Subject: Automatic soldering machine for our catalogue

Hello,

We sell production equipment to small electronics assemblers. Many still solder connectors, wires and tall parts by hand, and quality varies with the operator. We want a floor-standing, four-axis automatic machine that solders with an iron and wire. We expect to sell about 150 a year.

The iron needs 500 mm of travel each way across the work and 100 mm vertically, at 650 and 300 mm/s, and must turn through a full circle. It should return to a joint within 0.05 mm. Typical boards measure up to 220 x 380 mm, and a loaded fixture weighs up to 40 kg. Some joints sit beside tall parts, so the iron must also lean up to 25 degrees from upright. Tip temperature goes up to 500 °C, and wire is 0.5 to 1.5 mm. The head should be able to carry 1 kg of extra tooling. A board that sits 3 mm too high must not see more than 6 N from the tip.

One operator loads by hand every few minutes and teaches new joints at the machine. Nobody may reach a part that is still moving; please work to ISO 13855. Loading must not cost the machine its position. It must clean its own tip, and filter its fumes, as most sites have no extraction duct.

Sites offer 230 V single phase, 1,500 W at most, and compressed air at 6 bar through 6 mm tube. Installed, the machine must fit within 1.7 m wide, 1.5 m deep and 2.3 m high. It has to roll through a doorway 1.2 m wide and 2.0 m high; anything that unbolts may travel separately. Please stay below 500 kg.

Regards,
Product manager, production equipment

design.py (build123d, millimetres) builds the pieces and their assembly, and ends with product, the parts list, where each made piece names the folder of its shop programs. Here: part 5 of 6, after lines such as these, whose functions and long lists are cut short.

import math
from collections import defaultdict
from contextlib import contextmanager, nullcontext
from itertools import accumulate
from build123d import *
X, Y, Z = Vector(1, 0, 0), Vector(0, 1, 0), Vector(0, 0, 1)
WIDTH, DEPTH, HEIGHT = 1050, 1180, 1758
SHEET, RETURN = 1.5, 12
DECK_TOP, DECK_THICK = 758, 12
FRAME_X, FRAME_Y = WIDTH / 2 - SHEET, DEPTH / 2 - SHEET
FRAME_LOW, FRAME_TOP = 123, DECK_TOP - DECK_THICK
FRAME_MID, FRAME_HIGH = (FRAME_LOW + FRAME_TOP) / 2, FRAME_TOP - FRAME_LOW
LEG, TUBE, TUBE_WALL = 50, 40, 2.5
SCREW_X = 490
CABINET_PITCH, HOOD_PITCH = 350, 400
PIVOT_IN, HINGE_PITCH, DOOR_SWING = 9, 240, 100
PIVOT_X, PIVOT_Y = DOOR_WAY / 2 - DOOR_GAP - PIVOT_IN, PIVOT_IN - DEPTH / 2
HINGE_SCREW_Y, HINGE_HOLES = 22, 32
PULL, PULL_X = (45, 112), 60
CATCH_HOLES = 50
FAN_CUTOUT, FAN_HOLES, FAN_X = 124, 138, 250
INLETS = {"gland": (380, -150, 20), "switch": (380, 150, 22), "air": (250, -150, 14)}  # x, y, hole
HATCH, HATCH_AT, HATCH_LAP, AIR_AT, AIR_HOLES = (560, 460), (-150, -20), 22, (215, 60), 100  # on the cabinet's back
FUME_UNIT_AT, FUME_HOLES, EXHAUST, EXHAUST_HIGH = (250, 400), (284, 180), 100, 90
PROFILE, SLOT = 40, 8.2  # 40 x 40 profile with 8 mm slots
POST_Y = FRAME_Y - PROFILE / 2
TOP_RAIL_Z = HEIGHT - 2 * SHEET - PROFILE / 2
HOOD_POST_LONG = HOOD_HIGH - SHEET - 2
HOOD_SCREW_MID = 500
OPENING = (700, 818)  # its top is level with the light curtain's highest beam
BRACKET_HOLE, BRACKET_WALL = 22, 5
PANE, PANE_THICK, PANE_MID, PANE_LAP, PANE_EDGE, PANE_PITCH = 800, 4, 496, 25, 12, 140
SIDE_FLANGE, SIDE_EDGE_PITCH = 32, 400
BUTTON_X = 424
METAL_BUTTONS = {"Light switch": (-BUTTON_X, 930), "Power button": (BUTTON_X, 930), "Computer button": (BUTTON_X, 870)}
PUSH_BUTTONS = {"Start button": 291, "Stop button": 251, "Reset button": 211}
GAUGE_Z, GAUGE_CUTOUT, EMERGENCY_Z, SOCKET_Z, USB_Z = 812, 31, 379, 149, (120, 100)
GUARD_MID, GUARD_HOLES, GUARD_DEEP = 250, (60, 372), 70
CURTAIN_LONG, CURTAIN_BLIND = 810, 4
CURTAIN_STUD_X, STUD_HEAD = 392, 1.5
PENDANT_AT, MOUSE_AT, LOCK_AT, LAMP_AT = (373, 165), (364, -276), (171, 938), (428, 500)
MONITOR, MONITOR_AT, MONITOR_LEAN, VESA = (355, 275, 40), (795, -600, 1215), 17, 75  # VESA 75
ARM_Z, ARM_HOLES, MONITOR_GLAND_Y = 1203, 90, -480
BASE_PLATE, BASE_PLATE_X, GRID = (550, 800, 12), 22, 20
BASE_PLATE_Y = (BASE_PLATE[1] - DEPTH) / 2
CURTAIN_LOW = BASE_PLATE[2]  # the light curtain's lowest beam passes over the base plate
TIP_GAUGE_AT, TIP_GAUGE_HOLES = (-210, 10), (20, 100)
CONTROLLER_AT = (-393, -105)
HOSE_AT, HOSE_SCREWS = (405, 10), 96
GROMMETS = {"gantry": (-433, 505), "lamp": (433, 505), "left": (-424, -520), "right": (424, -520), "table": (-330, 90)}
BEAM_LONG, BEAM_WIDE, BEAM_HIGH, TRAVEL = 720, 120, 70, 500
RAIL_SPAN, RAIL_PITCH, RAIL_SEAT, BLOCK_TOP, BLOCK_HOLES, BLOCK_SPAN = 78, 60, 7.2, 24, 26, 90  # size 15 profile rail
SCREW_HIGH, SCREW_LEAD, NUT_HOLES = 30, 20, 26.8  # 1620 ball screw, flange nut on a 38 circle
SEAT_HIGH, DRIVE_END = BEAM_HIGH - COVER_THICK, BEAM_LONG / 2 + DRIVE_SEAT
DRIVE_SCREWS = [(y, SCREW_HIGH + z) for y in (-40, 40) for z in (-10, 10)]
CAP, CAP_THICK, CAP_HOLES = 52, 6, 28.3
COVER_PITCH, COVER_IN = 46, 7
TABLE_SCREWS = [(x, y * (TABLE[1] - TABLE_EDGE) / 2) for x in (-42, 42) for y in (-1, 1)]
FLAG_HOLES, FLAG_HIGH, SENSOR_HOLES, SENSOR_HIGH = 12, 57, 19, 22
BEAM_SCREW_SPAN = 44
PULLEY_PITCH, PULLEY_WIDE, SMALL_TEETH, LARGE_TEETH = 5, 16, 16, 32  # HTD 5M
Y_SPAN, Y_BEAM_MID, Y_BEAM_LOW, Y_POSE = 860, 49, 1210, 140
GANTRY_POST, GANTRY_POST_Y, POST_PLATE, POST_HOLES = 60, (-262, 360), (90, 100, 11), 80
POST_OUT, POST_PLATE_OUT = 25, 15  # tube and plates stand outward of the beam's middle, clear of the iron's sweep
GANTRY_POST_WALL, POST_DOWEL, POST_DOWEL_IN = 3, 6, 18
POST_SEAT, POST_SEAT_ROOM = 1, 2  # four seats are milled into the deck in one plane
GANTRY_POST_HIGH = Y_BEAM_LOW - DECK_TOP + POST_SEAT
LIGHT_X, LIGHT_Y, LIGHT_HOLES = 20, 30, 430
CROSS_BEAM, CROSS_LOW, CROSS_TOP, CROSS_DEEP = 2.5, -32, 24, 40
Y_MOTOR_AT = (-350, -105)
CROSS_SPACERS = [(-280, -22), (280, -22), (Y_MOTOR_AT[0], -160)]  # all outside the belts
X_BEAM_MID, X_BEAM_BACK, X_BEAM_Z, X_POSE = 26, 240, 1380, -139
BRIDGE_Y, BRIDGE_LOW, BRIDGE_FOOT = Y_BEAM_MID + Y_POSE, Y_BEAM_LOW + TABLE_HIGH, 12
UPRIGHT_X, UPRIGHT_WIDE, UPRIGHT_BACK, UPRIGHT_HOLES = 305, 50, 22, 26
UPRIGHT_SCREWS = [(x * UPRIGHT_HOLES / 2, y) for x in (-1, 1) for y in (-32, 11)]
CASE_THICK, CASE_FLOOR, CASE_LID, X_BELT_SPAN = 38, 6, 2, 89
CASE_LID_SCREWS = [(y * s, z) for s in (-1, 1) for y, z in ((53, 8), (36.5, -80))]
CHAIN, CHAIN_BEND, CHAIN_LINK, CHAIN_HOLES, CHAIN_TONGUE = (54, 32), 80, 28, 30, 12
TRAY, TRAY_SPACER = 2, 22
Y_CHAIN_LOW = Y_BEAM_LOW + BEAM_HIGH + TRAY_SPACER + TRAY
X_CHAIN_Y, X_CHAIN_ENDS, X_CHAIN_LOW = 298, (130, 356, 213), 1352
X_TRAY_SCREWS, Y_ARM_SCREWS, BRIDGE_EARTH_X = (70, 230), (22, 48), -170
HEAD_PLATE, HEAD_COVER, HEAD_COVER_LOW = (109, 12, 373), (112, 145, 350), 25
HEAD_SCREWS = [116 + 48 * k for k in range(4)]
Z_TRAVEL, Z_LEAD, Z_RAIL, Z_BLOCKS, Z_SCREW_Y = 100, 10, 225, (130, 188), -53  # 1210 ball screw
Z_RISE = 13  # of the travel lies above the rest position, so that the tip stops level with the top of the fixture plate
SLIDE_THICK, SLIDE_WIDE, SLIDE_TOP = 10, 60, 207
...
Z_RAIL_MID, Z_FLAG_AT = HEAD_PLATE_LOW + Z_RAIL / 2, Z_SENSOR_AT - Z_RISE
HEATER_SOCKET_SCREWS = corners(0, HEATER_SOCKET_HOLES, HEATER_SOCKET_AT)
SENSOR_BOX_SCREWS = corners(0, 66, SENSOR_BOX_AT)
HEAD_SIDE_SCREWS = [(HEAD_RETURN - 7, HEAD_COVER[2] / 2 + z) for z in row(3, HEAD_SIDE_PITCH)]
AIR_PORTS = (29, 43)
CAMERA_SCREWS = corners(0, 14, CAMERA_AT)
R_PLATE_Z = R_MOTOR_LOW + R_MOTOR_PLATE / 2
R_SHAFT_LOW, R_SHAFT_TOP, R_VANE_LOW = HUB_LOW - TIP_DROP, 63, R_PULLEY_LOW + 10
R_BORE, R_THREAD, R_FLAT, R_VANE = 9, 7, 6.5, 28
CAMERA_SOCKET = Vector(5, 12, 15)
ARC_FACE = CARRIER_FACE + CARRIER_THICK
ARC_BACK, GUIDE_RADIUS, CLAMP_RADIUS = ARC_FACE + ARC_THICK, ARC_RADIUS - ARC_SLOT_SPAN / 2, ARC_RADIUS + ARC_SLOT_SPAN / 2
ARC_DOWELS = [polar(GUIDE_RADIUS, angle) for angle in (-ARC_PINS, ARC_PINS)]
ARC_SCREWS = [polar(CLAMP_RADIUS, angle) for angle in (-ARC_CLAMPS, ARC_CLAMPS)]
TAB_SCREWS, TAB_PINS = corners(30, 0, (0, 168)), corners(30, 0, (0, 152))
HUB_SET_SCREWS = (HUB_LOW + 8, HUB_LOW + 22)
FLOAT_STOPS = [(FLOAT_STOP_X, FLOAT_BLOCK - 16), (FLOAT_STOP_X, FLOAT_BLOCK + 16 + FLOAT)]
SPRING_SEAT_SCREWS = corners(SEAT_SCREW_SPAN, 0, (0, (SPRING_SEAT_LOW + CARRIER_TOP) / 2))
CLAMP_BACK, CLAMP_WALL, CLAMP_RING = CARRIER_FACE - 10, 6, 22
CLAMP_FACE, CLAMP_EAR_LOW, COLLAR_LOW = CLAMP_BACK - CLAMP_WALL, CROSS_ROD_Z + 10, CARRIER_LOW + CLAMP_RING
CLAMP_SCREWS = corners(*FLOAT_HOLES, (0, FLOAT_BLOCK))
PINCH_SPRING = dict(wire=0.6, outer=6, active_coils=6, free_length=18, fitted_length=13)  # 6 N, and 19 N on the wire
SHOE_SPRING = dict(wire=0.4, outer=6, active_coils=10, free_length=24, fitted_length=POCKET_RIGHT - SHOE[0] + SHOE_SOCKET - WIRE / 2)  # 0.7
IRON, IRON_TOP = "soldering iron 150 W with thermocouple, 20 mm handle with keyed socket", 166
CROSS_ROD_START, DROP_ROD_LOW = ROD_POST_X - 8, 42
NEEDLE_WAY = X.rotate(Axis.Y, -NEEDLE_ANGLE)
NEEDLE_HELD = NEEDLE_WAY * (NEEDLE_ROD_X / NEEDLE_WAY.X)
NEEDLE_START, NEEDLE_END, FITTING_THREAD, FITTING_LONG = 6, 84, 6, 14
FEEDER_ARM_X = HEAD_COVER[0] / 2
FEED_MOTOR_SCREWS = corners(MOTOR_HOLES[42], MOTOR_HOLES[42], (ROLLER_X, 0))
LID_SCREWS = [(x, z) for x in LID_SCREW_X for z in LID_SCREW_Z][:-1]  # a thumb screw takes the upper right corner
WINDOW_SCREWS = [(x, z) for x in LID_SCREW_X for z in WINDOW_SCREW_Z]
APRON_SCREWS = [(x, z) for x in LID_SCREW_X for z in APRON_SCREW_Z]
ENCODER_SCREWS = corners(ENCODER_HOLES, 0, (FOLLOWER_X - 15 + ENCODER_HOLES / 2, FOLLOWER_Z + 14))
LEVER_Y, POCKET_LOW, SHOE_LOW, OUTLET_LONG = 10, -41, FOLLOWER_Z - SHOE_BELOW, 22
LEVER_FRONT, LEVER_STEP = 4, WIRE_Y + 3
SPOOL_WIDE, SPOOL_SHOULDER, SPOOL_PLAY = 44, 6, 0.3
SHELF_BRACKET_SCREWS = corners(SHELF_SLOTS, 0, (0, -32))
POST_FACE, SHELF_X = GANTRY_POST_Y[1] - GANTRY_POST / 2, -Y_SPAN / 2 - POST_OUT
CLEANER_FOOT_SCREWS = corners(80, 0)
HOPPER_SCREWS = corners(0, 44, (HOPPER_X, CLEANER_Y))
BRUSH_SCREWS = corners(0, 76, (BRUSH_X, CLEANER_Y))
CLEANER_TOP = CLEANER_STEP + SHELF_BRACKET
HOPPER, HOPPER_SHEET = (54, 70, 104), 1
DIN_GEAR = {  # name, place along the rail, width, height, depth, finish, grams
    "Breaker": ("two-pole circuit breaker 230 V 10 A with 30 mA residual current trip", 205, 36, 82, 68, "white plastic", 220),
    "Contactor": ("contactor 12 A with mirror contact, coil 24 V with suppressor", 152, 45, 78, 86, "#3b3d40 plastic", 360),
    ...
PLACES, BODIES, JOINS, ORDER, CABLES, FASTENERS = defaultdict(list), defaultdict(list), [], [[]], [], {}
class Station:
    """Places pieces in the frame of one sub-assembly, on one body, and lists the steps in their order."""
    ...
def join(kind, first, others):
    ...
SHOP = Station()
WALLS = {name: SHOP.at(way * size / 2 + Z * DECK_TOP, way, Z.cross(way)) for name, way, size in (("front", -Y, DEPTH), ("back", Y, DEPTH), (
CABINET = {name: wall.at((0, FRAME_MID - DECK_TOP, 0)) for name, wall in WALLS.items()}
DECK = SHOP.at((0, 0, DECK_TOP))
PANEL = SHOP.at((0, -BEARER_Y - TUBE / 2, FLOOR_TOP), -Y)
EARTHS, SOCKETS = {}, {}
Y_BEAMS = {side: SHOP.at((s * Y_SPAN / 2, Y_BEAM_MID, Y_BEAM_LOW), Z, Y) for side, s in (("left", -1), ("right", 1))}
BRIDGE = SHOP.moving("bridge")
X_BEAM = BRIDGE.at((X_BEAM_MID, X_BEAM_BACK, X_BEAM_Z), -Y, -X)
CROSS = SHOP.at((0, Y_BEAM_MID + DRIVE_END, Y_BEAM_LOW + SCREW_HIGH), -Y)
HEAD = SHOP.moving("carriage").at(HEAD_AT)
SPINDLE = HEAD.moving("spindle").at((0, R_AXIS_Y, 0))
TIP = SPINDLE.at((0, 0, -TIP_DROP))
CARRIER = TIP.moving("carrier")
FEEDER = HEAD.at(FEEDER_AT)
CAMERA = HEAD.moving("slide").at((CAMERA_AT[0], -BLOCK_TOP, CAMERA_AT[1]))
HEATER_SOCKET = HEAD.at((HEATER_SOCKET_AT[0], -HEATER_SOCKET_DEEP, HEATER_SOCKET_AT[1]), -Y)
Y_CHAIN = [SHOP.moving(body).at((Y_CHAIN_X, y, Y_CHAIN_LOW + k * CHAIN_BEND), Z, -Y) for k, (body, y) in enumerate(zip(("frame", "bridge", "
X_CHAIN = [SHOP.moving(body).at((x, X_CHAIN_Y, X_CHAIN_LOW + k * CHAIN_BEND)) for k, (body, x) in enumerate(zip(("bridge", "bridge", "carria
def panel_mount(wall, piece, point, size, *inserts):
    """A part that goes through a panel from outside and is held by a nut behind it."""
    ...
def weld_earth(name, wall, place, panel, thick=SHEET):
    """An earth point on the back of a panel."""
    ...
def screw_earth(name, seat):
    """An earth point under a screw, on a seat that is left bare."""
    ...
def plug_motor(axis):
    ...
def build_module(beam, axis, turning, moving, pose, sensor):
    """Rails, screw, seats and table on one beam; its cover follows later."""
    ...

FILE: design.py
def build_y_axis():
    thick, high = POST_PLATE[2], GANTRY_POST_HIGH
    for x, y in GANTRY_POSTS:
        post = DECK.at((x, y, -POST_SEAT), Z, X * math.copysign(1, x))
        with post.bench(f"post {x:.0f} {y}", [Z * 20, X * 300]):
            foot = post.put("Post plate")
            tube = post.put("Cleaner post" if x < 0 < y else "Gantry post", at((POST_OUT, 0, high / 2), Z, X * math.copysign(1, x)))
            head = post.put("Post plate", at((0, 0, high), -Z, X))
            join("weld", tube, foot + head)
            for plate, z, way in ((foot, 0, -Z), (head, high, Z)):
                post.dowels([(-POST_DOWEL_IN, 0, z)], way, plate, "Post dowel")
            if x < 0 < y:
                DECK.at((SHELF_X, y, high / 2 - POST_SEAT)).rivet(SHELF_NUTS, Y, tube)
        post.screw("Cap screw", 6, 20, on_z(thick, POST_SCREWS), -Z)
    for side, beam in Y_BEAMS.items():
        with beam.bench(f"{side} Y module"):
            build_module(beam, "Y", f"{side} Y screw", "bridge", Y_POSE, side == "left")
            beam.put("Y cover", (0, 0, BEAM_HIGH))
            free = (-COVER_PITCH,) if side == "left" else row(3, COVER_PITCH)
            beam.screw("Button screw", 4, 10, [(x, y, BEAM_HIGH) for x in row(2, 2 * Y_COVER_SCREW) for y in free], -Z)
            light = beam.at((LIGHT_Y - Y_BEAM_MID, LIGHT_X * (-1 if side == "left" else 1), 0), Z, Y)
            light.step(light.copy("Light bar") + light.copy("Light diffuser"), -Z)
            light.screw("Button screw", 4, 8, on_z(-2, corners(0, LIGHT_HOLES)), Z)
            out = Y if side == "left" else -Y
            beam.put("Buffer", *[at(p, out) for p in on_y(out.Y * BEAM_WIDE / 2, WINDOW_BUFFERS)], come=out)
    SHOP.put("Tray spacer", *on_z(Y_BEAM_LOW + BEAM_HIGH, Y_TRAY_SCREWS))
    SHOP.screw("Cap screw", 6, 20, [(x + i, y + j, Y_BEAM_LOW - thick) for x, y in GANTRY_POSTS for i, j in POST_SCREWS], Z)
    t = CROSS_BEAM
    with CROSS.bench("cross beam", -Z):
        CROSS.put("Cross beam")
        CROSS.motor("Y", at((*Y_MOTOR_AT, 0), -Z, -Y), "Y rotor", Z)
        CROSS.screw("Cap screw", 6, 10, on_z(-t, corners(MOTOR_HOLES[86], MOTOR_HOLES[86], Y_MOTOR_AT)), Z)
        CROSS.moving("Y rotor").pulley("Y motor pulley", (*Y_MOTOR_AT, -t - 1), -Z, -Y, 6.5, -Z)
        idler = at((*IDLER_AT, -t), -Z)
        CROSS.step(CROSS.copy("Idler pin", idler) + CROSS.moving("idler").copy("Idler roller", idler), -Z)
        CROSS.screw("Cap screw", 6, 12, [(*IDLER_AT, 0)], -Z)
        CROSS.put("Lid spacer", *[at((*p, -t), -Z) for p in CROSS_SPACERS], come=-Z)
        CROSS.screw("Face screw", 4, 10, on_z(0, CROSS_SPACERS), -Z)
    CROSS.screw("Cap screw", 5, 12, on_z(-t, CROSS_SCREWS), Z)
    plug_motor("Y")
    near, far = -t - 1, -t - 1.5 - PULLEY_WIDE
    for side, x, z in (("left", -Y_SPAN / 2, near), ("left", -Y_SPAN / 2, far), ("right", Y_SPAN / 2, far)):
        CROSS.moving(f"{side} Y screw").pulley("Screw pulley", (x, 0, z), -Z, -X, 4.5, -Z)
    CROSS.belt("Y belt", (-Y_SPAN / 2, 0, near - PULLEY_WIDE / 2), Z, Vector(Y_BELT_RUN.X, Y_BELT_RUN.Z))
    CROSS.belt("Cross belt", (-Y_SPAN / 2, 0, far - PULLEY_WIDE / 2), Z, X)
    CROSS.put("Cross beam lid", (0, 0, -t - CROSS_DEEP), come=-Z)
    CROSS.screw("Face screw", 4, 10, on_z(-t - CROSS_DEEP - SHEET, CROSS_SPACERS), Z)


def build_bridge():
    for side, s in (("Left", -1), ("Right", 1)):
        foot, upright = BRIDGE.at((s * Y_SPAN / 2, BRIDGE_Y, BRIDGE_LOW)), BRIDGE.at((s * UPRIGHT_X, X_BEAM_BACK, BRIDGE_LOW + BRIDGE_FOOT))
        with foot.bench(f"{side.lower()} bracket"):
            foot.put(f"{side} bridge foot")
            upright.put("Bridge upright")
            upright.screw("Cap screw", 6, 25, on_z(-BRIDGE_FOOT, UPRIGHT_SCREWS), Z)
        foot.screw("Cap screw", 5, 16, [(-v, u, BRIDGE_FOOT - 5.5) for u, v in TABLE_SCREWS], -Z)
    with BRIDGE.bench("X module"):
        build_module(X_BEAM, "X", "X screw", "carriage", X_POSE, True)
        case = X_BEAM.at((DRIVE_END, 0, 0), X, Y)
        case.put("Belt case")
        case.screw("Cap screw", 5, 30, on_z(20, DRIVE_SCREWS), -Z)
        X_BEAM.put("X cover", (0, 0, BEAM_HIGH))
        X_BEAM.screw("Button screw", 4, 10, [(x, y, BEAM_HIGH) for x in (-Y_COVER_SCREW, X_COVER_SCREW) for y in row(3, COVER_PITCH)], -Z)
    back = X_BEAM_BACK + UPRIGHT_BACK
    BRIDGE.screw("Cap screw", 6, 30, [(u, back, z) for x in row(2, 2 * UPRIGHT_X) for u, z in corners(UPRIGHT_HOLES, BEAM_SCREW_SPAN, (x, X_BEAM_Z))], -Y)
    case.motor("X", at((*X_MOTOR_AT, 0), Z, X), "X rotor", -Z)
    case.screw("Button screw", 4, 12, on_z(CASE_FLOOR, corners(MOTOR_HOLES[57], MOTOR_HOLES[57], X_MOTOR_AT)), -Z)
    case.moving("X screw").pulley("Screw pulley", (0, SCREW_HIGH, X_PULLEY), Z, X, 4.5, Z, BEAM_WIDE / 2)
    case.moving("X rotor").pulley("X motor pulley", (*X_MOTOR_AT, X_PULLEY), Z, X, 3.5, Z, 42)
    case.belt("X belt", (0, SCREW_HIGH, X_PULLEY + PULLEY_WIDE / 2), Z, -Y)
    case.put("Belt case lid", (0, 0, CASE_THICK))
    case.screw("Button screw", 4, 8, on_z(CASE_THICK + CASE_LID, CASE_LID_SCREWS), -Z)
    plug_motor("X")
    screw_earth("bridge", BRIDGE.at((BRIDGE_EARTH_X, X_BEAM_BACK, X_BEAM_Z), Y))


def build_iron():
    iron, front = TIP.moving("iron"), CARRIER.at((0, CARRIER_FACE, 0))
    carrier = front.put("Iron carrier")
    front.at((0, 0, FLOAT_RAIL), -Y, Z).guide("Float rail", "Float block", "iron", [FLOAT_BLOCK - FLOAT_RAIL], FLOAT_RAIL_HOLES, (3, 8), 3, 23)
    front.dowels(on_y(0, FLOAT_STOPS), -Y, carrier, "Small pin", CARRIER_THICK)
    clamp = iron.put("Iron clamp", come=-Y)
    iron.screw("Cap screw", 3, 6, on_y(CLAMP_BACK - 3, CLAMP_SCREWS), Y)
    iron.dowels([(0, SPRING_Y, IRON_CLAMP_TOP)], Z, clamp, "Spring guide", 6)
    CARRIER.put("Float spring", (0, SPRING_Y, IRON_CLAMP_TOP))
    CARRIER.put("Spring seat")
    CARRIER.screw("Cap screw", 3, 20, on_y(SPRING_Y - 1.8, SPRING_SEAT_SCREWS), Y)
    CARRIER.put("Touch sensor", at((0, CLAMP_BACK + TOUCH_GAP, TOUCH_Z), Y), come=Y)
    CARRIER.put("Touch sensor nut", at((0, ARC_FACE, TOUCH_Z), Y), come=Y)
    arc = CARRIER.put("Arc plate", (0, ARC_FACE, 0), come=Y)
    CARRIER.screw("Button screw", 4, 12, on_y(ARC_BACK, TAB_SCREWS), -Y)
    pins = CARRIER.put("Small pin", *[at(p, Y) for p in on_y(CARRIER_FACE, TAB_PINS)], come=Y, travel=40)
    for plate in (carrier, arc):
        join("press", plate, pins)
    with iron.bench("iron with collar"):
        handle = iron.step([name for part in ("Iron handle", "Iron heater", "Iron tip") for name in iron.copy(part)])
        iron.put("Iron collar", (0, 0, COLLAR_LOW))
        iron.put("Thumb screw", at((0.02 - IRON_HANDLE / 2, 0, COLLAR_LOW + IRON_COLLAR_HIGH / 2), -X), come=-X)
    iron.set_screw(5, 8, [(0, 0.02 - IRON_HANDLE / 2, CARRIER_LOW + CLAMP_RING / 2)], Y)
    iron.at((0, 0, IRON_TOP)).plug("Slim plug", handle)
    iron.put("Rod post", come=-Y)
    iron.screw("Cap screw", 4, 16, [(ROD_POST_X, ROD_POST_FRONT, z) for z in ROD_POST_SCREWS], Y)
    grip = (NEEDLE_ROD - ROD_PLAY) / 2
    with iron.bench("needle holder", X):
        iron.put("Cross rod", at((CROSS_ROD_START, CROSS_ROD_Y, CROSS_ROD_Z), X))
        iron.put("Cross clamp", (NEEDLE_ROD_X, DROP_ROD_Y, CROSS_ROD_Z), come=-X)
        iron.put("Thumb screw", (NEEDLE_ROD_X, CROSS_ROD_Y, CROSS_ROD_Z + grip))
        iron.put("Drop rod", (NEEDLE_ROD_X, DROP_ROD_Y, DROP_ROD_LOW), come=-Z)
        iron.put("Thumb screw", at((NEEDLE_ROD_X, DROP_ROD_Y - grip, CROSS_ROD_Z), -Y), come=-Y)
        iron.put("Needle clamp", NEEDLE_HELD, come=-Z)
        iron.set_screw(4, 5, [(NEEDLE_ROD_X, DROP_ROD_Y + grip, NEEDLE_HELD.Z + 19)], -Y)
        iron.put("Needle", at((0, 0, 0), NEEDLE_WAY), come=NEEDLE_WAY)
        iron.set_screw(4, 5, [NEEDLE_HELD - Y * 2.98], Y)
        iron.put("Tube fitting", at(NEEDLE_WAY * NEEDLE_END, NEEDLE_WAY), come=NEEDLE_WAY, travel=30)
    iron.set_screw(4, 5, [(ROD_POST_X, CROSS_ROD_Y - grip, CROSS_ROD_Z)], Y)
    with TIP.bench("hub", Y, 80):
        TIP.dowels(on_y(ARC_BACK, ARC_DOWELS), -Y, TIP.put("Hub"))
    TIP.put("Washer M6", *[at(p, -Y) for p in on_y(ARC_FACE, ARC_SCREWS)], come=-Y)
    TIP.screw("Cap screw", 6, 16, on_y(ARC_FACE - ARC_WASHER, ARC_SCREWS), Y)

def build_z_slide():
    slide = HEAD.moving("slide")
    housing, motor = SPINDLE.moving("slide"), SPINDLE.moving("slide").at((-R_BELT_SPAN, 0, R_MOTOR_LOW))
    housing.put("R housing")
    housing.bearing("R bearing", at((0, 0, R_BEARINGS[0])), "spindle", Z)
    housing.put("R spacer", (0, 0, R_BEARINGS[0] + 9))
    SPINDLE.put("R sleeve", (0, 0, R_BEARINGS[0] + 9))
    housing.bearing("R bearing", at((0, 0, R_BEARINGS[1])), "spindle", Z)
    housing.put("Bearing cap", (0, 0, R_TOP - CAP_THICK))
    housing.screw("Flush screw", 4, 16, on_z(R_TOP, corners(CAP_HOLES, CAP_HOLES)), -Z)
    join("press", SPINDLE.put("R shaft", come=-Z), ["R bearing inner-1", "R bearing inner-2"])
    SPINDLE.put("R collar", (0, 0, R_BEARINGS[1] + 9))
    SPINDLE.pulley("R pulley", (0, 0, R_PULLEY_LOW), Z, -Y, R_FLAT, Z)
    SPINDLE.put("R vane", (0, 0, R_VANE_LOW))
    SPINDLE.put("R lock nut", (0, 0, R_VANE_LOW + SHEET))
    sensor = housing.at((R_SENSOR_X, 0, R_TOP), Z, Y)
    sensor.put("Home sensor", come=-Y)
    sensor.screw("Button screw", 3, 8, on_z(3, corners(SENSOR_HOLES, 0)), -Z)
    slide.put("Z slide", (0, -BLOCK_TOP, 0), come=Y)
    slide.screw("Cap screw", 5, 20, on_y(-BLOCK_TOP, R_HOUSING_SCREWS), -Y)
    with motor.bench("R drive", -X):
        motor.put("R motor plate")
        motor.motor("R", at((0, 0, R_MOTOR_PLATE), -Z, -Y), "R rotor", Z)
        motor.screw("Cap screw", 3, 10, on_z(3.5, corners(MOTOR_HOLES[42], MOTOR_HOLES[42])), Z)
        motor.moving("R rotor").pulley("R motor pulley", (0, 0, R_PULLEY_LOW + 0.5 - R_MOTOR_LOW), Z, -Y, 2, -Z)
    slide.screw("Cap screw", 4, 16, [(x, -BLOCK_TOP, R_PLATE_Z) for x in R_PLATE_SCREWS], -Y)
    housing.belt("R belt", (0, 0, R_PULLEY_LOW + 5), Z, -X)
    plug_motor("R")
    slide.put("Z stop lug", (-SLIDE_WIDE / 2, 0, 0), come=-X)
    slide.screw("Cap screw", 4, 16, on_x(4.5 - SLIDE_WIDE / 2 - Z_LUG[0], Z_LUG_SCREWS), X)
    camera = CAMERA.put("Camera", come=Y)
    slide.screw("Cap screw", 3, 14, on_y(SLIDE_FACE, CAMERA_SCREWS), Y)
    CAMERA.at(CAMERA_SOCKET).plug("Slim plug", camera)
    flag = slide.at((SLIDE_WIDE / 2, -BLOCK_TOP - SLIDE_THICK / 2, Z_FLAG_AT), X, Z)
    flag.put("Flag")
    flag.screw("Button screw", 3, 6, on_z(SHEET, corners(FLAG_HOLES, 0)), -Z)


def build_feeder():
    floor = FEEDER_POCKET
    lever, rotor = FEEDER.moving("pinch lever"), FEEDER.moving("feed roller")
    FEEDER.put("Feeder body")
    with FEEDER.bench("feed drive", Y, 60):
        FEEDER.motor("Feed", at((ROLLER_X, FEEDER_THICK, 0), -Y, Z), "feed roller", Y)
        rotor.put("Feed roller", at((ROLLER_X, WIRE_Y - 3.5, 0), Y, Z), come=-Y)
        rotor.set_screw(3, 5, [(ROLLER_X, WIRE_Y + 7, 2)], -Z)
    FEEDER.screw("Cap screw", 3, 12, on_y(floor + 3.5, FEED_MOTOR_SCREWS), Y)
    plug_motor("Feed")
    with lever.bench("pinch lever", -Y):
        lever.dowels(on_y(LEVER_FRONT, [LEVER_PIN_AT]), -Y, lever.put("Pinch lever"), "Lever pin", 11)
        lever.put("Pinch shim", at((PINCH_X, LEVER_STEP, 0), -Y), come=-Y)
        lever.step(lever.copy("Pinch bearing inner", at((PINCH_X, LEVER_STEP - 0.5, 0), -Y)) + FEEDER.moving("pinch roller").copy("Pinch bearing outer", at((PINCH_X, LEVER_STEP - 0.5, 0), -Y)), -Y)
        for y in (5.5, 6):
            lever.put("Pinch shim", at((PINCH_X, LEVER_STEP - y, 0), -Y), come=-Y)
        lever.screw("Cap screw", 4, 10, [(PINCH_X, LEVER_STEP - 6.5, 0)], Y)
    FEEDER.put("Lever pivot", at(on_y(floor, [LEVER_PIVOT])[0], -Y), come=-Y)
    FEEDER.put("Pinch spring", at((LEVER_BACK - 4, LEVER_Y, LEVER_SPRING_Z), X), come=X)
    FEEDER.set_screw(8, 8, [(LEVER_BACK - 4 + PINCH_SPRING["fitted_length"], LEVER_Y, LEVER_SPRING_Z)], -X)
    FEEDER.set_screw(4, 16, [(LEVER_BACK + GAP_SCREW_BACK, LEVER_Y, GAP_SCREW_Z)], -X)
    FEEDER.put("Feeder outlet", (0, WIRE_Y, FEEDER_LOW), come=-Z)
    FEEDER.put("Tube fitting", at((0, WIRE_Y, FEEDER_LOW - OUTLET_LONG), -Z), come=-Z, travel=30)
    eyelet = FEEDER.put("Eyelet", at((0, floor, EYELET_Z), -Y), come=-Y)
    join("snap", eyelet, FEEDER.put("Eyelet clip", at((0, FEEDER_THICK + 0.05, EYELET_Z), Y, -Z), travel=30))
    FEEDER.put("Wire sensor", (0, 0, WIRE_SENSOR_Z), come=-Y)
    FEEDER.screw("Cap screw", 3, 12, on_y(10, corners(WIRE_SENSOR_HOLES, 0, (0, WIRE_SENSOR_Z))), Y)
    follower = (FOLLOWER_X, FEEDER_THICK, FOLLOWER_Z)
    FEEDER.step(FEEDER.copy("Jam encoder", follower) + FEEDER.moving("follower").copy("Follower", follower), Y)
    FEEDER.screw("Button screw", 3, 8, on_y(FEEDER_THICK + 3, ENCODER_SCREWS), -Y)
    FEEDER.moving("shoe").put("Wire shoe", (WIRE / 2, 0, FOLLOWER_Z), come=-Y)
    FEEDER.put("Shoe spring", at((POCKET_RIGHT - SHOE_SPRING["fitted_length"], WIRE_Y, FOLLOWER_Z), X), come=X)
    FEEDER.set_screw(8, 8, [(POCKET_RIGHT, WIRE_Y, FOLLOWER_Z)], -X)
    FEEDER.put("Feeder lid", come=-Y)
    FEEDER.put("Feeder window", come=-Y)
    FEEDER.put("Feeder apron", come=-Y)
    FEEDER.screw("Face screw", 3, 6, on_y(-FEEDER_LID, LID_SCREWS + WINDOW_SCREWS + APRON_SCREWS), Y)
    FEEDER.put("Thumb screw", at(*on_y(12 - FEEDER_LID, [LID_KNOB_AT]), -Y), come=-Y)
    HEAD.put("Feeder arm", (FEEDER_ARM_X, 0, 0), come=-X)
    HEAD.screw("Flush screw", 4, 12, [(FEEDER_ARM_X, FEEDER_AT.Y + FEEDER_THICK - 6, FEEDER_AT.Z + z) for z in FEEDER_ARM_SCREWS], X)
    spindle = HEAD.at((FEEDER_ARM_X + FEEDER_ARM, *SPOOL_AT), X, Z)
    spindle.put("Spool spindle")
    spindle.screw("Flush screw", 5, 16, [(0, 0, -FEEDER_ARM)], Z)
    spindle.put("Spool", (0, 0, SPOOL_SHOULDER))
    collar = SPOOL_SHOULDER + SPOOL_WIDE + SPOOL_PLAY
    spindle.put("Spool collar", (0, 0, collar))
    spindle.set_screw(4, 5, [(7, 0, collar + 5)], -X)


def build_head():
    slide, thick, half = HEAD.moving("slide"), HEAD_PLATE[1], HEAD_COVER[0] / 2
    HEAD.put("Head plate", come=-Y)
    HEAD.screw("Cap screw", 5, 16, on_y(5.5, HEAD_TABLE_SCREWS), Y)
    HEAD.at((0, 0, Z_RAIL_MID), -Y, Z).guide("Z rail", "Guide block", "slide", [z - Z_RAIL_MID for z in Z_BLOCKS], Z_RAIL_HOLES, (4, 16), RAIL_SEAT, Z_RISE - Z_TRAVEL)
    HEAD.put("Sensor box", *on_y(0, [SENSOR_BOX_AT]), come=-Y)
    HEAD.screw("Button screw", 3, 8, on_y(-3, SENSOR_BOX_SCREWS), Y)
    socket = HEAD.put("Heater socket", *on_y(0, [HEATER_SOCKET_AT]), come=-Y)
    HEAD.screw("Button screw", 3, 8, on_y(-3, HEATER_SOCKET_SCREWS), Y)
    with HEAD.bench("Z stop", -Y):
        HEAD.put("Z stop", Z_BUFFER_AT)
        HEAD.put("Z buffer", Z_BUFFER_AT)
    HEAD.screw("Cap screw", 4, 20, on_y(6 - Z_STOP[1], Z_STOP_SCREWS), Y)
    screw_earth("head", HEAD.at((HEAD_EARTH_AT[0], thick, HEAD_EARTH_AT[1]), Y))
    sensor = HEAD.at((Z_SENSOR_X, 0, Z_SENSOR_AT), -Y, Z)
    sensor.put("Z home sensor")
    sensor.screw("Button screw", 3, 8, on_z(3, corners(SENSOR_HOLES, 0)), -Z)
    with HEAD.bench("Z slide", -Y):
        build_z_slide()
    slide.screw("Cap screw", 4, 10, on_y(SLIDE_FACE + 5.5, Z_BLOCK_SCREWS), Y)
    seat, nut = HEAD.at((0, Z_SCREW_Y, Z_SEAT_LOW)), slide.at((0, Z_SCREW_Y, Z_NUT_LOW))
    screw = seat.moving("Z screw")
    with HEAD.bench("Z screw with nut", -Y):
        seat.step(screw.copy("Z ball screw") + nut.copy("Z ball nut"))
        nut.put("Z nut block")
        nut.screw("Cap screw", 4, 16, on_z(-8, corners(*Z_NUT_HOLES)), Z)
        seat.put("Z bearing seat")
        seat.bearing("Z bearing", at((0, 0, 3)), "Z screw", Z)
        screw.put("Lock nut M8", (0, 0, Z_SEAT))
        seat.put("Z bearing cap", (0, 0, Z_SEAT))
        seat.screw("Flush screw", 3, 10, on_z(Z_SEAT + 4, corners(Z_CAP_HOLES, Z_CAP_HOLES)), -Z)
        screw.put("Coupling", (0, 0, Z_SEAT + 10))
        screw.set_screw(4, 5, [(2.5, 0, Z_SEAT + 15)], -X)
    HEAD.screw("Cap screw", 5, 16, on_y(thick - 5.5, Z_SEAT_SCREWS), -Y)
    slide.screw("Cap screw", 4, 45, on_y(Z_SCREW_Y - 17, Z_NUT_SCREWS), Y)
    motor = HEAD.at((0, Z_SCREW_Y, Z_MOTOR_LOW + Z_MOTOR_PLATE))
    motor.put("Z motor plate", (0, 0, -Z_MOTOR_PLATE))
    HEAD.screw("Cap screw", 5, 16, on_y(thick - 5.5, Z_MOTOR_SCREWS), -Y)
    motor.motor("Z", at((0, 0, 0), -Z, X), "Z screw", Z)
    motor.screw("Cap screw", 4, 12, on_z(5, corners(MOTOR_HOLES[57], MOTOR_HOLES[57])), -Z)
    screw.set_screw(4, 5, [(3.5, 0, Z_SEAT + 30.5)], -X)
    plug_motor("Z")
    HEATER_SOCKET.plug("Slim plug", socket)
    with TIP.bench("iron", -Z, 60):
        build_iron()
    TIP.set_screw(5, 8, [(0, -R_FLAT, z) for z in HUB_SET_SCREWS], Y)
    cover = HEAD.at((0, thick - HEAD_COVER[1], HEAD_COVER_LOW))
    with cover.bench("head cover", -Y, 160):
        cover.clinch(3, on_x(half - 2 * SHEET, HEAD_SIDE_SCREWS), -X, cover.put("Head cover"))
        cover.put("Air port", *[at((x, 40, HEAD_COVER[2]), Z, Y) for x in AIR_PORTS])
        cover.put("Air port nut", *[at((x, 40, HEAD_COVER[2] - SHEET), -Z, Y) for x in AIR_PORTS], come=-Z, travel=30)
        cover.put("Head side", (half - SHEET, 0, 0), come=X)
        cover.screw("Button screw", 3, 6, on_x(half, HEAD_SIDE_SCREWS), -X)
    HEAD.screw("Button screw", 4, 10, [(-half, thick / 2, z) for z in HEAD_SCREWS], X)
    HEAD.screw("Button screw", 4, 10, [(half, thick / 2, z) for z in HEAD_SCREWS[:2]], -X)
    with HEAD.bench("feeder", X):
        build_feeder()
    HEAD.screw("Cap screw", 4, 16, [(half + FEEDER_ARM, thick / 2, z) for z in HEAD_SCREWS[2:]], -X)
    join("press", ["Feeder arm-1"], HEAD.put("Lead bush", at((half + FEEDER_ARM, *SIDE_HOLE), X), come=X, travel=20))


def fit_chains():
    SHOP.put("Y tray", (-Y_SPAN / 2, Y_BEAM_MID, Y_CHAIN_LOW - TRAY), come=-X)
    SHOP.screw("Button screw", 4, 8, on_z(Y_CHAIN_LOW, Y_TRAY_SCREWS), -Z)
    BRIDGE.put("Y chain arm", Y_ARM_AT)
    BRIDGE.screw("Button screw", 4, 8, [Y_ARM_AT + (0, -y, TRAY) for y in Y_ARM_SCREWS], -Z)
    BRIDGE.put("X tray", (0, X_BEAM_BACK, X_CHAIN_LOW), come=Y)
    BRIDGE.screw("Button screw", 4, 8, [(x, X_BEAM_BACK + TRAY, X_BEAM_Z) for x in X_TRAY_SCREWS], -Y)
    HEAD.put("X chain arm", come=Y)
    HEAD.screw("Button screw", 4, 10, on_y(HEAD_PLATE[1] + TRAY, X_ARM_SCREWS), -Y)
    for end, sheet in zip((*Y_CHAIN[::2], *X_CHAIN[::2]), ("Y tray-1", "Y chain arm-1", "X tray-1", "X chain arm-1")):
        holes = corners(0, CHAIN_HOLES, (-CHAIN_TONGUE, 0))
        end.clinch(4, on_z(-TRAY, holes), -Z, [sheet])
        end.put("Chain end", come=Z, travel=60)
        end.screw("Button screw", 4, 8, on_z(3, holes), -Z)


def fit_cleaner():
    bracket, tray = SHOP.at((SHELF_X, POST_FACE, SHELF_Z + SHELF_THICK)), SHOP.at(CLEANER_AT)
    top, t = tray.at((0, 0, CLEANER_TOP)), SHELF_BRACKET
    with SHOP.bench("tip cleaner", -Y, 60):
        bracket.put("Shelf")
        bracket.put("Shelf bracket")
        tray.put("Cleaner tray")
        bracket.screw("Button screw", 5, 8, on_z(t, SHELF_BRACKET_SCREWS), -Z)
        tray.screw("Button screw", 5, 8, on_z(t, CLEANER_FOOT_SCREWS), -Z)
        hopper = top.put("Hopper", (HOPPER_X, CLEANER_Y))
        top.screw("Button screw", 4, 8, on_z(HOPPER_SHEET, HOPPER_SCREWS), -Z)
        join("clamp", hopper, top.put("Splash guard", (HOPPER_X, CLEANER_Y)))
        top.step(top.copy("Brush unit", (BRUSH_X, CLEANER_Y)) + top.copy("Brush", *[(BRUSH_X + x, CLEANER_Y, 50) for x in row(2, 19)]))
        top.screw("Button screw", 4, 10, on_z(3, BRUSH_SCREWS), -Z)
        top.put("Nut M4", *[at((*p, -t), -Z) for p in HOPPER_SCREWS + BRUSH_SCREWS], come=-Z, travel=10)
        top.put("Air nozzle", NOZZLE_AT)
        top.put("Iron shield")
        top.screw("Button screw", 4, 10, on_z(SHEET, SHIELD_SCREWS), -Z)
        top.put("Nut M4", *[at((*p, -t), -Z) for p in SHIELD_SCREWS], come=-Z, travel=10)
    SHOP.screw("Button screw", 5, 16, [(SHELF_X + x, POST_FACE - t, SHELF_SCREW_Z) for x in row(2, SHELF_SLOTS)], Y)
    join("rests", ["Deck-1"], DECK.step(DECK.copy("Heater controller", CONTROLLER_AT) + DECK.copy("Heater display", CONTROLLER_AT))[:1])
    join("rests", ["Deck-1"], DECK.put("Mouse", MOUSE_AT))


def build_hood_frame():
    half, under = PROFILE / 2, TOP_RAIL_Z - PROFILE / 2

    def nuts(m, points, face, along, travel=1000):
        SHOP.put(f"Slot nut M{m}", *[at(p, face, along) for p in points], come=along, travel=travel)

    def strip(profile, point, face, along):
        join("snap", profile, SHOP.put("Slot strip", at(point, face, along), come=[face * 50, Z * 1000]))

    brackets = []
    for x, y in corners(2 * SCREW_X, 2 * POST_Y):
        out_x, out_y, middle = X * math.copysign(1, x), Y * math.copysign(1, y), Vector(x, y, 0)
        with SHOP.bench(f"hood post {x:.0f} {y:.0f}"):
            post = SHOP.put("Hood post", (x, y, DECK_TOP + HOOD_POST_LONG / 2))
            nuts(5, [middle + out_y * half + Z * (DECK_TOP + HOOD_SCREW_MID + z) for z in row(3, HOOD_PITCH)], out_y, Z)
            nuts(8, [middle - out_y * half + Z * (DECK_TOP + BRACKET_HOLE)], -out_y, -Z, 60)
            for face in (-out_x, -out_y):
                nuts(8, [middle + face * half + Z * (under - BRACKET_HOLE)], face, Z, 100)
                brackets.append((middle + face * half + Z * under, -Z, face))
            if x > 0 > y:
                nuts(8, [middle + out_x * half + Z * (ARM_Z + z) for z in row(2, ARM_HOLES)], out_x, Z)
            for s in (-1, 1):
                nuts(5, [middle + out_x * half + Z * (DECK_TOP + HOOD_SCREW_MID + s * SIDE_EDGE_PITCH / 2)], out_x, Z * s, 400)
        if y > 0:
            strip(post, middle - out_y * half + Z * (DECK_TOP + under) / 2, -out_y, Z)
        foot = SHOP.at(middle - out_y * half + Z * DECK_TOP, Z, -out_y)
        foot.put("Corner bracket")
        foot.screw("Cap screw", 8, 16, [(BRACKET_HOLE, 0, BRACKET_WALL)], -Z)
        foot.screw("Cap screw", 8, 16, [(BRACKET_WALL, 0, BRACKET_HOLE)], -X)
    for name, out in (("front", -Y), ("back", Y), ("left", -X), ("right", X)):
        end, along = name in ("front", "back"), Z.cross(out)
        middle, long = out * (POST_Y if end else SCREW_X) + Z * TOP_RAIL_Z, HOOD_CROSS_LONG if end else HOOD_SIDE_LONG
        with SHOP.bench(f"hood {name} rail", Z, 100):
            rail = SHOP.put("Hood cross rail" if end else "Hood side rail", at(middle, along, out))
            for face in (Z, out) if end else (Z,):
                nuts(5, [middle + face * half + along * k for k in row(3, HOOD_PITCH)], face, along, 1100)
            nuts(8, [middle - Z * half + along * k for k in row(2, long - 2 * BRACKET_HOLE)], -Z, along, 1200)
        if name != "front":
            strip(rail, middle - out * half, -out, along)
    for corner, way, along in brackets:
        bracket = SHOP.at(corner, way, along)
        bracket.put("Corner bracket", come=X, travel=100)
        bracket.screw("Cap screw", 8, 16, [(BRACKET_HOLE, 0, BRACKET_WALL)], -Z)
        bracket.screw("Cap screw", 8, 16, [(BRACKET_WALL, 0, BRACKET_HOLE)], -X)


def fit_window(wall):
    wall.put("Window", (0, PANE_MID, -SHEET), come=-Z)
    wall.screw("Face screw", 3, 10, [(x, PANE_MID + y, 0) for x, y in PANE_SCREWS], -Z)
    wall.put("Flange nut", *[at((x, PANE_MID + y, -SHEET - PANE_THICK), -Z) for x, y in PANE_SCREWS], come=-Z, travel=20)


def fit_controls(wall, panel):
    join("weld", panel, wall.put("Weld stud", *[at((*p, -SHEET), -Z) for p in CURTAIN_STUDS], come=-Z))
    for name, point in METAL_BUTTONS.items():
        panel_mount(wall, name, point, 19)
    for name, z in PUSH_BUTTONS.items():
        panel_mount(wall, name, (BUTTON_X, z), 22, name + " cap")
    wall.put("Emergency stop guard", (BUTTON_X, EMERGENCY_Z))
    panel_mount(wall, "Emergency stop", (BUTTON_X, EMERGENCY_Z, 2), 22)
    switch, _ = wall.step(wall.copy("Pressure switch", (BUTTON_X, GAUGE_Z)) + wall.copy("Pressure display", (BUTTON_X, GAUGE_Z)))
    join("snap", panel, [switch])
    wall.put("Pendant socket", (BUTTON_X, SOCKET_Z, -SHEET), come=-Z)
    wall.put("USB socket", *[(BUTTON_X, z, -SHEET) for z in USB_Z], come=-Z)
    wall.screw("Face screw", 3, 6, on_z(0, PORT_SCREWS), -Z)
    wall.put("Guard spacer", *[at((*p, -SHEET), -Z) for p in GUARD_SCREWS], come=-Z)
    wall.screw("Face screw", 3, 6, on_z(0, GUARD_SCREWS), -Z)
    wall.put("Button guard", (BUTTON_X, GUARD_MID, -SHEET - GUARD_DEEP), come=-Z)
    wall.screw("Button screw", 3, 6, on_z(-2 * SHEET - GUARD_DEEP, GUARD_SCREWS), Z)
    wall.put("Light curtain", *[at((s * OPENING[0] / 2, CURTAIN_LOW + CURTAIN_LONG / 2, -SHEET), Z, X * s) for s in (-1, 1)], come=-Z)
    wall.put("Nut M4", *[at((*p, -SHEET - STUD_HEAD - 2), -Z) for p in CURTAIN_STUDS], come=-Z)


def close_hood():
    SHOP.put("Arm spacer", *[at((SCREW_X + PROFILE / 2, -POST_Y, ARM_Z + z), X) for z in row(2, ARM_HOLES)], come=X)
    for name, wall in WALLS.items():
        if name in ("left", "right"):
            wall.put("Side spacer", *on_z(-SHEET - ARM_GAP, SIDE_EDGE_SCREWS))
        with wall.bench(f"hood {name}"):
            panel = wall.put(f"Hood {name}")
            weld_earth(f"hood {name}", wall, f"hood {name}", panel)
            fit_controls(wall, panel) if name == "front" else fit_window(wall)
            if name == "right":
                panel_mount(wall, "Gland", (MONITOR_GLAND_Y, ARM_Z - DECK_TOP), 20)
            if name == "back":
                wall.put("Rear lock", LOCK_AT)
                wall.put("Rear lock cam", (*LOCK_AT, -SHEET), come=-Z)
        if name in ("front", "back"):
            wall.screw("Face screw", 5, 12, on_z(0, HOOD_POST_SCREWS + HOOD_RAIL_SCREWS), -Z)
        else:
            wall.screw("Face screw", 5, 25, on_z(0, SIDE_EDGE_SCREWS), -Z)
    for s in (-1, 1):
        DECK.screw("Face screw", 5, 12, [(x, y, SHEET) for x, y in SIDE_FOOT_SCREWS if s * x > 0], -Z, [Z * 880, X * -100 * s, Z * 200])
    roof = SHOP.at((0, 0, HEIGHT))
    with roof.bench("roof"):
        weld_earth("roof", roof, "roof", roof.put("Roof"))
        tiers = [name for k, tier in enumerate(LAMP_TIERS) for name in roof.copy(tier, (*LAMP_AT, LAMP_LOW + k * LAMP_TIER))]
        roof.step(roof.copy("Lamp pole", LAMP_AT) + tiers)
        roof.put("Panel nut M22", at((*LAMP_AT, -SHEET), -Z), come=-Z)
    roof.screw("Face screw", 5, 12, on_z(0, ROOF_SCREWS), -Z)
    SHOP.put("Monitor arm", ARM_AT, come=X)
    SHOP.screw("Cap screw", 8, 35, [ARM_AT + (8, 0, z) for z in row(2, ARM_HOLES)], -X)
    screen = Station(MONITOR_FRAME)
    clips = [at((s * MONITOR[0] / 2, y, 0), Z, X * s) for s in (-1, 1) for y in (-58, 90)]
    screen.step(screen.copy("Monitor") + screen.copy("Monitor screen") + screen.copy("Monitor clip", *clips))
    screen.screw("Button screw", 4, 10, on_z(-MONITOR[2] - 3, corners(VESA, VESA)), Z)
    front = WALLS["front"]
    pendant = front.at((*PENDANT_AT, 0))
    with pendant.bench("pendant"):
        case, magnets = pendant.put("Pendant"), pendant.put("Pendant magnet", *PENDANT_MAGNETS, come=-Z)
    join("glue", case, magnets)
    join("magnet", ["Hood front-1"], magnets)
    join("press", ["Pendant socket-1"], front.put("Pendant plug", (BUTTON_X, SOCKET_Z, -SHEET)))
    join("press", ["USB socket-2"], front.put("USB plug", (BUTTON_X, USB_Z[1], -SHEET)))


def close_cabinet():
    catch = SHOP.at((0, TUBE / 2 - FRAME_Y, FRAME_TOP - TUBE))
    catch.put("Door catch", come=-Z)
    catch.screw("Button screw", 5, 16, on_z(-3, corners(CATCH_HOLES, 0)), Z)
    for side, s in (("left", -1), ("right", 1)):
        pivot = SHOP.at((s * PIVOT_X, PIVOT_Y, FRAME_MID), Z * s, X * s)
        door, face = pivot.moving(f"{side} door"), pivot.moving(f"{side} door").at((0, -PIVOT_IN, 0), -Y)
        with pivot.bench(f"{side} door", -Y):
            sheet = face.put("Door")
            for z in row(2, HINGE_PITCH):
                join("weld", sheet, pivot.step(pivot.copy("Hinge frame leaf", (0, 0, z)) + door.copy("Hinge door leaf", (0, 0, z)), Y)[1:])
            weld_earth(f"{side} door", face, "door", sheet)
            join("snap", sheet, face.put("Door pull", (PULL_X - PIVOT_X, 0)))
        pivot.screw("Button screw", 5, 16, [(LEG_FACE - 3, HINGE_SCREW_Y, z + k) for z in row(2, HINGE_PITCH) for k in row(2, HINGE_HOLES)], X)
    for name, wall in CABINET.items():
        end = name in ("front", "back")
        with wall.bench(f"cabinet {name}") if name != "front" else nullcontext():
            panel = wall.put(f"Cabinet {name}" if end else "Cabinet side")
            if name == "back":
                weld_earth(name, wall, "back", panel)
                for piece, inlet in (("Gland", "gland"), ("Main switch", "switch"), ("Air inlet", "air")):
                    panel_mount(wall, piece, INLETS[inlet][:2], INLETS[inlet][2])
                wall.clinch(4, on_z(-SHEET, HATCH_SCREWS), -Z, panel)
                wall.put("Air unit", at((*AIR_AT, -SHEET), -Z, -X), come=-Z)
                wall.screw("Face screw", 4, 10, on_z(0, AIR_SCREWS), -Z)
                wall.put("Nut M4", *[at((*p, -SHEET - 2), -Z) for p in AIR_SCREWS], come=-Z, travel=30)
            elif not end:
                wall.put("Filter fan", (FAN_X, 0))
                holes = corners(FAN_HOLES, FAN_HOLES, (FAN_X, 0))
                wall.screw("Button screw", 3, 12, on_z(5, holes), -Z)
                wall.put("Flange nut", *[at((*p, -SHEET), -Z) for p in holes], come=-Z)
                weld_earth(name, wall, "side", panel)
        wall.screw("Face screw", 5, 12, on_z(0, CABINET_END_SCREWS if end else CABINET_SIDE_SCREWS), -Z)
    CABINET["back"].put("Hatch")
    CABINET["back"].screw("Face screw", 4, 10, on_z(SHEET, HATCH_SCREWS), -Z)
    SHOP.put("Mains plug", PLUG_AT)


# ---------------------------------------------------------------- cables and tubes

GEAR_FACE = PANEL.at((0, 0, BACKPLATE_THICK))
DUCT_Z, SIDE_WAY, POST_WAY = 28, 433, 497
BLACK_LEAD, GREY_LEAD, IRON_LEAD, EARTH_LEAD, AIR_TUBE = "black rubber", "#9a9da3 rubber", "#d8d8d4 rubber", "#7fb52a plastic", "#2f5fd0 plastic"


def cable(d, way, finish=BLACK_LEAD):
    """A run through corners, each rounded to four diameters where there is room."""
    through = []
    for before, (body, corner, radius), after in zip([None, *way], way, [*way[1:], None]):
        legs = [b - a for a, b in ((before and before[1], corner), (corner, after and after[1])) if a and b]
        into, out = legs[0].normalized(), legs[-1].normalized()
        tangent = max(1, (radius or 4 * d) * math.tan(math.radians(into.get_angle(out)) / 2))
        reach = min(tangent, *(leg.length / 2 for leg in legs)) * (len(legs) - 1)
        for point, heading in ((corner - into * reach, into), (corner + out * reach, out)):
            if not through or (point - Vector(through[-1][1])).length > 0.5:
                through.append([body, [round(v, 1) for v in point], [round(v, 3) for v in heading]])
    CABLES.append({"d": d, "finish": finish, "through": through})


def loose_lead(d, way, finish=BLACK_LEAD):
    """A lead that hangs in a smooth curve."""
    CABLES.append({"d": d, "finish": finish, "through": [[body, [round(v, 1) for v in point]] for body, point, _ in way]})


def bundle(d, trunk, branches):
    """Cables that share a trunk side by side; each branch is its way to the trunk, its way on from it, and its colour if that isn't black."""
    side = math.ceil(math.sqrt(len(branches)))
    lanes = row(side, d + 0.5)
    for k, (start, end, *finish) in enumerate(branches):
        lane = Vector(lanes[k % side], lanes[k // side], lanes[(k + k // side) % side])
        cable(d, start + [(body, point + lane, radius) for body, point, radius in trunk] + end, *finish)

def ducted(name):
    """The way from a terminal on the backplate into the duct."""
    if name in BOARD_PLUGS:
        x, edge = BOARD_AT[0] + BOARD_PLUGS[name][0], BOARD_PLUGS[name][1]
        y, z = BOARD_AT[1] + edge * (BOARD[1] / 2 - 1), BOARD_STANDOFF + 3
        lead = [(x, y, z), (x, y + edge * 22, z), (x, y + edge * 22, 70)]
    elif name in DRIVERS:
        x, y = DRIVERS[name][0] + 6, DRIVERS[name][1] + 33
        lead = [(x, y, 76), (x, y, 104)]
    elif name in DIN_GEAR:
        _, along, _, high, deep, *_ = DIN_GEAR[name]
        x, y = DIN_AT[0] + along, DIN_AT[1] - high / 2 + 7
        lead = [(x, y, deep - 14), (x, y, max(deep + 14, 70))]
    else:
        x, y = Vector(GEAR[name][0]).X + {"Motor supply": 100}.get(name, 0), GEAR[name][0][1] + {"Mains filter": -28, "Computer": 80}.get(name, 0)
        lead = [(x, y, {"Motor supply": 26, "Mains filter": 32, "Computer": 54}[name]), (x, y, 112)]
    return GEAR_FACE.via(*lead, (x, DUCT_Y, lead[-1][2]), (x, DUCT_Y, DUCT_Z))


def riser(grommet, top):
    """From the duct's nearer end up through the deck."""
    x, y = GROMMETS[grommet]
    end = GEAR_FACE.via((math.copysign(SIDE_WAY, x), DUCT_Y, DUCT_Z))
    side, low = end[0][1].X, end[0][1].Z
    return end + SHOP.via(*[(side, y, low)] * (abs(side - x) > 40), (x, y, low), (x, y, top))


def wire_cabinet():
    back, (gland, switch, air) = CABINET["back"], (INLETS[name][:2] for name in ("gland", "switch", "air"))
    left, right = (GEAR_FACE.via((s * SIDE_WAY, DUCT_Y, DUCT_Z)) for s in (-1, 1))
    cord = SHOP.via((*PLUG_AT, 15), (PLUG_AT[0], PLUG_AT[1] - 100, 15))
    cable(9, cord + back.via((*gland, 90), (*gland, -130), (*switch, -130), (*switch, -60)))
    cable(8, back.via((switch[0] + 10, switch[1], -50), (switch[0] + 75, switch[1], -50), (switch[0] + 75, switch[1] - 60, -300)) + left + ducted("Breaker")[::-1])
    cable(3, back.via((gland[0] + 6, gland[1], -40), (gland[0] + 50, gland[1], -70)) + EARTHS["back"], EARTH_LEAD)
    links = [("Breaker", "Mains filter"), ("Mains filter", "Contactor"), ("Mains filter", "Control supply"), ("Contactor", "Motor supply"), ("Motor supply", "Terminals")]
    links += [("Control supply", "Terminals"), ("Terminals", "Fuses")] + [("Fuses", name) for name in ("Safety relay", "Computer", "supply")]
    links += [("Safety relay", name) for name in ("Contactor", "brake", "safety")]
    links += [(source, axis) for axis in DRIVERS for source in ("Fuses", "Computer", "Safety relay")]
    links += list(zip(["safety", *DRIVERS], DRIVERS))
    bundle(4, [], [(ducted(a), ducted(b)[::-1]) for a, b in links])
    edge, port = BOARD_AT[0] + BOARD[0] / 2 - 9, GEAR["Computer"][0]
    cable(1, GEAR_FACE.via((edge, BOARD_AT[1], 16), (edge, BOARD_AT[1], 40), (port[0] - 85, BOARD_AT[1], 40)), GREY_LEAD)
    cable(3, ducted("Terminals")[:2] + EARTHS["backplate"], EARTH_LEAD)
    cable(3, ducted("Terminals") + left + back.via((switch[0] + 60, switch[1] - 60, -300)) + EARTHS["back"], EARTH_LEAD)
    cable(3, ducted("Terminals") + left + SHOP.via((-SIDE_WAY, -380, 560)) + EARTHS["deck"], EARTH_LEAD)
    cable(3, ducted("Terminals") + left + SHOP.via((-SIDE_WAY, 280, 600)) + EARTHS["frame"], EARTH_LEAD)
    for name, s, end in (("left", -1, left), ("right", 1, right)):
        slack = SHOP.via((s * SIDE_WAY, -400, 500), (s * 420, -440, 300), (s * 340, -470, 300))
        cable(3, ducted("Terminals") + end + slack + EARTHS[f"{name} door"], EARTH_LEAD)
        cable(3, ducted("Terminals") + end + EARTHS[name], EARTH_LEAD)
        cable(3, ducted("Fuses") + end + CABINET[name].via((FAN_X, 110, -35), (FAN_X, 60, -35)))
    x, y = FUME_UNIT_AT
    for name, z in (("Fuses", FLOOR_TOP + 230), ("fume", FLOOR_TOP + 250)):
        cable(4, ducted(name) + right + SHOP.via((SIDE_WAY, y, z), (x + 130, y, z)))
    loose_lead(44, SHOP.via((x, y, FLOOR_TOP + 330), (x + 10, y - 20, FLOOR_TOP + 400), (HOSE_AT[0] - 10, HOSE_AT[1] + 20, FRAME_TOP - 70), (*HOSE_AT, DECK_TOP)), BLACK_PLASTIC)
    x, y = AIR_AT
    cable(3, ducted("valve") + left + back.via((x + 70, y + 35, -250), (x + 70, y + 35, -25), (x + 34, y + 35, -25)))
    cable(6, back.via((*air, -18), (*air, -70), (x + 95, air[1], -70), (x + 95, y, -70), (x + 95, y, -25), (x + 42, y, -25)), AIR_TUBE)


def down_post(s, y, grommet):
    """From a grommet up the outer side of a gantry post, to the underside of its beam."""
    return SHOP.via((s * POST_WAY, (y + 3 * GROMMETS[grommet][1]) / 4 - math.copysign(20, y), DECK_TOP + 32), (s * POST_WAY, y, DECK_TOP + 32), (s * POST_WAY, y, Y_BEAM_LOW - 40))


def wire_hood():
    front, behind = WALLS["front"], -60

    def to_panel(x, z, deep):
        return front.via(*[(math.copysign(BUTTON_X, x), y, behind) for y in (48, z - 25)], (x, z, -deep))

    def to_curtain(s):
        return front.via((s * (OPENING[0] / 2 + 32), CURTAIN_LOW + 30, -30))

    def to_light(s):
        x, y = s * (Y_SPAN / 2 - LIGHT_X), LIGHT_Y - 200
        return down_post(s, y - 30, "left" if s < 0 else "right") + SHOP.via((x, y - 30, Y_BEAM_LOW - 40), (x, y, Y_BEAM_LOW - 9))

    right = [("Safety relay", to_panel(BUTTON_X, EMERGENCY_Z, 50)), ("Safety relay", to_curtain(1)), ("lights", to_light(1)), ("panel", to_panel(BUTTON_X, GAUGE_Z, 26))]
    right += [("Safety relay" if name == "Reset button" else "panel", to_panel(BUTTON_X, z, 48)) for name, z in PUSH_BUTTONS.items()]
    right += [("Computer", to_panel(x, z, 34)) for x, z in METAL_BUTTONS.values() if x > 0]
    right += [("Computer", to_panel(BUTTON_X, z, deep)) for z, deep in ((SOCKET_Z, 19), *((z, 31) for z in USB_Z))]
    gland = [(x, MONITOR_GLAND_Y, z) for x, z in ((POST_WAY - 43, DECK_TOP + 70), (POST_WAY - 43, ARM_Z), (WIDTH / 2 + 70, ARM_Z), (WIDTH / 2 + 150, ARM_Z - 70))]
    beside = [(body, point - X * 13, radius) for body, point, radius in riser("right", DECK_TOP + 20)]
    cable(7, ducted("Computer") + beside + SHOP.via(*gland) + Station(MONITOR_FRAME).via((-90, -70, -MONITOR[2])))
    left = [("Safety relay", to_curtain(-1)), ("lights", to_light(-1)), ("panel", to_panel(*METAL_BUTTONS["Light switch"], 34)), ("Terminals", EARTHS["hood front"], EARTH_LEAD)]
    for name, branches in (("left", left), ("right", right)):
        bundle(3.5, riser(name, DECK_TOP + 20), [(ducted(source), *end) for source, *end in branches])
    x, y = GROMMETS["right"]
    tap = CABINET["back"].via((AIR_AT[0] - 42, AIR_AT[1] + 10, -35), (AIR_AT[0] - 66, AIR_AT[1] + 10, -35), (AIR_AT[0] - 66, AIR_AT[1] + 10, -DEPTH / 2))
    level = tap[0][1].Z
    cable(4, tap + SHOP.via((SIDE_WAY + 25, 0, level), (SIDE_WAY + 25, y + 60, level), (x + 15, y - 8, level), (x + 15, y - 8, DECK_TOP + GAUGE_Z - 40)) + front.via((BUTTON_X + 8, GAUGE_Z, -26)), AIR_TUBE)
    corner = (SCREW_X - 28, POST_Y - 34)
    cable(5, ducted("lamp") + riser("lamp", DECK_TOP + 40) + SHOP.via((*corner, DECK_TOP + 40), (*corner, HEIGHT - 80), (*LAMP_AT, HEIGHT - 80), (*LAMP_AT, HEIGHT - 16)))
    roof = SHOP.via((corner[0] - 8, corner[1], DECK_TOP + 60), (corner[0] - 8, corner[1], HEIGHT - 100)) + EARTHS["roof"]
    for grommet, ends in (("lamp", (roof, EARTHS["hood right"])), ("gantry", (EARTHS["hood back"], EARTHS["hood left"]))):
        beside = [(body, point - Y * 14 * (point.Z > FRAME_TOP), radius) for body, point, radius in riser(grommet, DECK_TOP + 60)]
        bundle(3, beside, [(ducted("Terminals"), end, EARTH_LEAD) for end in ends])


CONTROLLER_BACK = CONTROLLER_AT[1] + 105


def wire_table():
    (x, y), gauge, tray = GROMMETS["table"], DECK.at((BASE_PLATE_X + TIP_GAUGE_AT[0], BASE_PLATE_Y + TIP_GAUGE_AT[1], BASE_PLATE[2])), SHOP.at(CLEANER_AT + Z * CLEANER_TOP)
    controller = [DECK.via((CONTROLLER_AT[0] + k, CONTROLLER_BACK + 50, 40), (CONTROLLER_AT[0] + k, CONTROLLER_BACK, 40)) for k in (40, 10)]
    ends = [*controller, gauge.via((-75, 60, -8), (-75, -10, 60), (-39, -10, 60)), tray.via((-85, CLEANER_Y + 60, 20), (BRUSH_X, CLEANER_Y + 60, 20), (BRUSH_X, CLEANER_Y + 31, 20))]
    bundle(5, riser("table", DECK_TOP + 40), [(ducted(source), end) for source, end in zip(("Contactor", "Computer", "gauge", "brush"), ends)])
    valve = CABINET["back"].via((AIR_AT[0] - 42, AIR_AT[1] - 8, -18), (AIR_AT[0] - 80, AIR_AT[1] - 8, -18))
    low = valve[0][1].Z
    cable(6, valve + SHOP.via((valve[1][1].X, y - 14, low), (x, y - 14, low), (x, y - 14, DECK_TOP + 40)) + tray.via((*NOZZLE_AT, -60), (*NOZZLE_AT, -6)), AIR_TUBE)


def chain_way(chain, y=0, past=-CHAIN_LINK):
    """Through a drag chain, from past its fixed end to past its moving end."""
    fixed, bend, moving = chain
    middle = CHAIN[1] / 2
    return fixed.via((-past, y, middle)) + bend.via(*[(CHAIN_BEND, y, middle + s * CHAIN_BEND) for s in (-1, 1)], radius=CHAIN_BEND) + moving.via((-past, y, middle))


def to_motor(axis, reach=25):
    """Into the back of a motor's plug."""
    return SOCKETS[axis][0].via((0, 0, PLUG_BODY + reach), (0, 0, PLUG_BODY))


def to_plug(socket, reach=14):
    return socket.via((0, 0, SLIM_LONG + reach), (0, 0, SLIM_LONG))
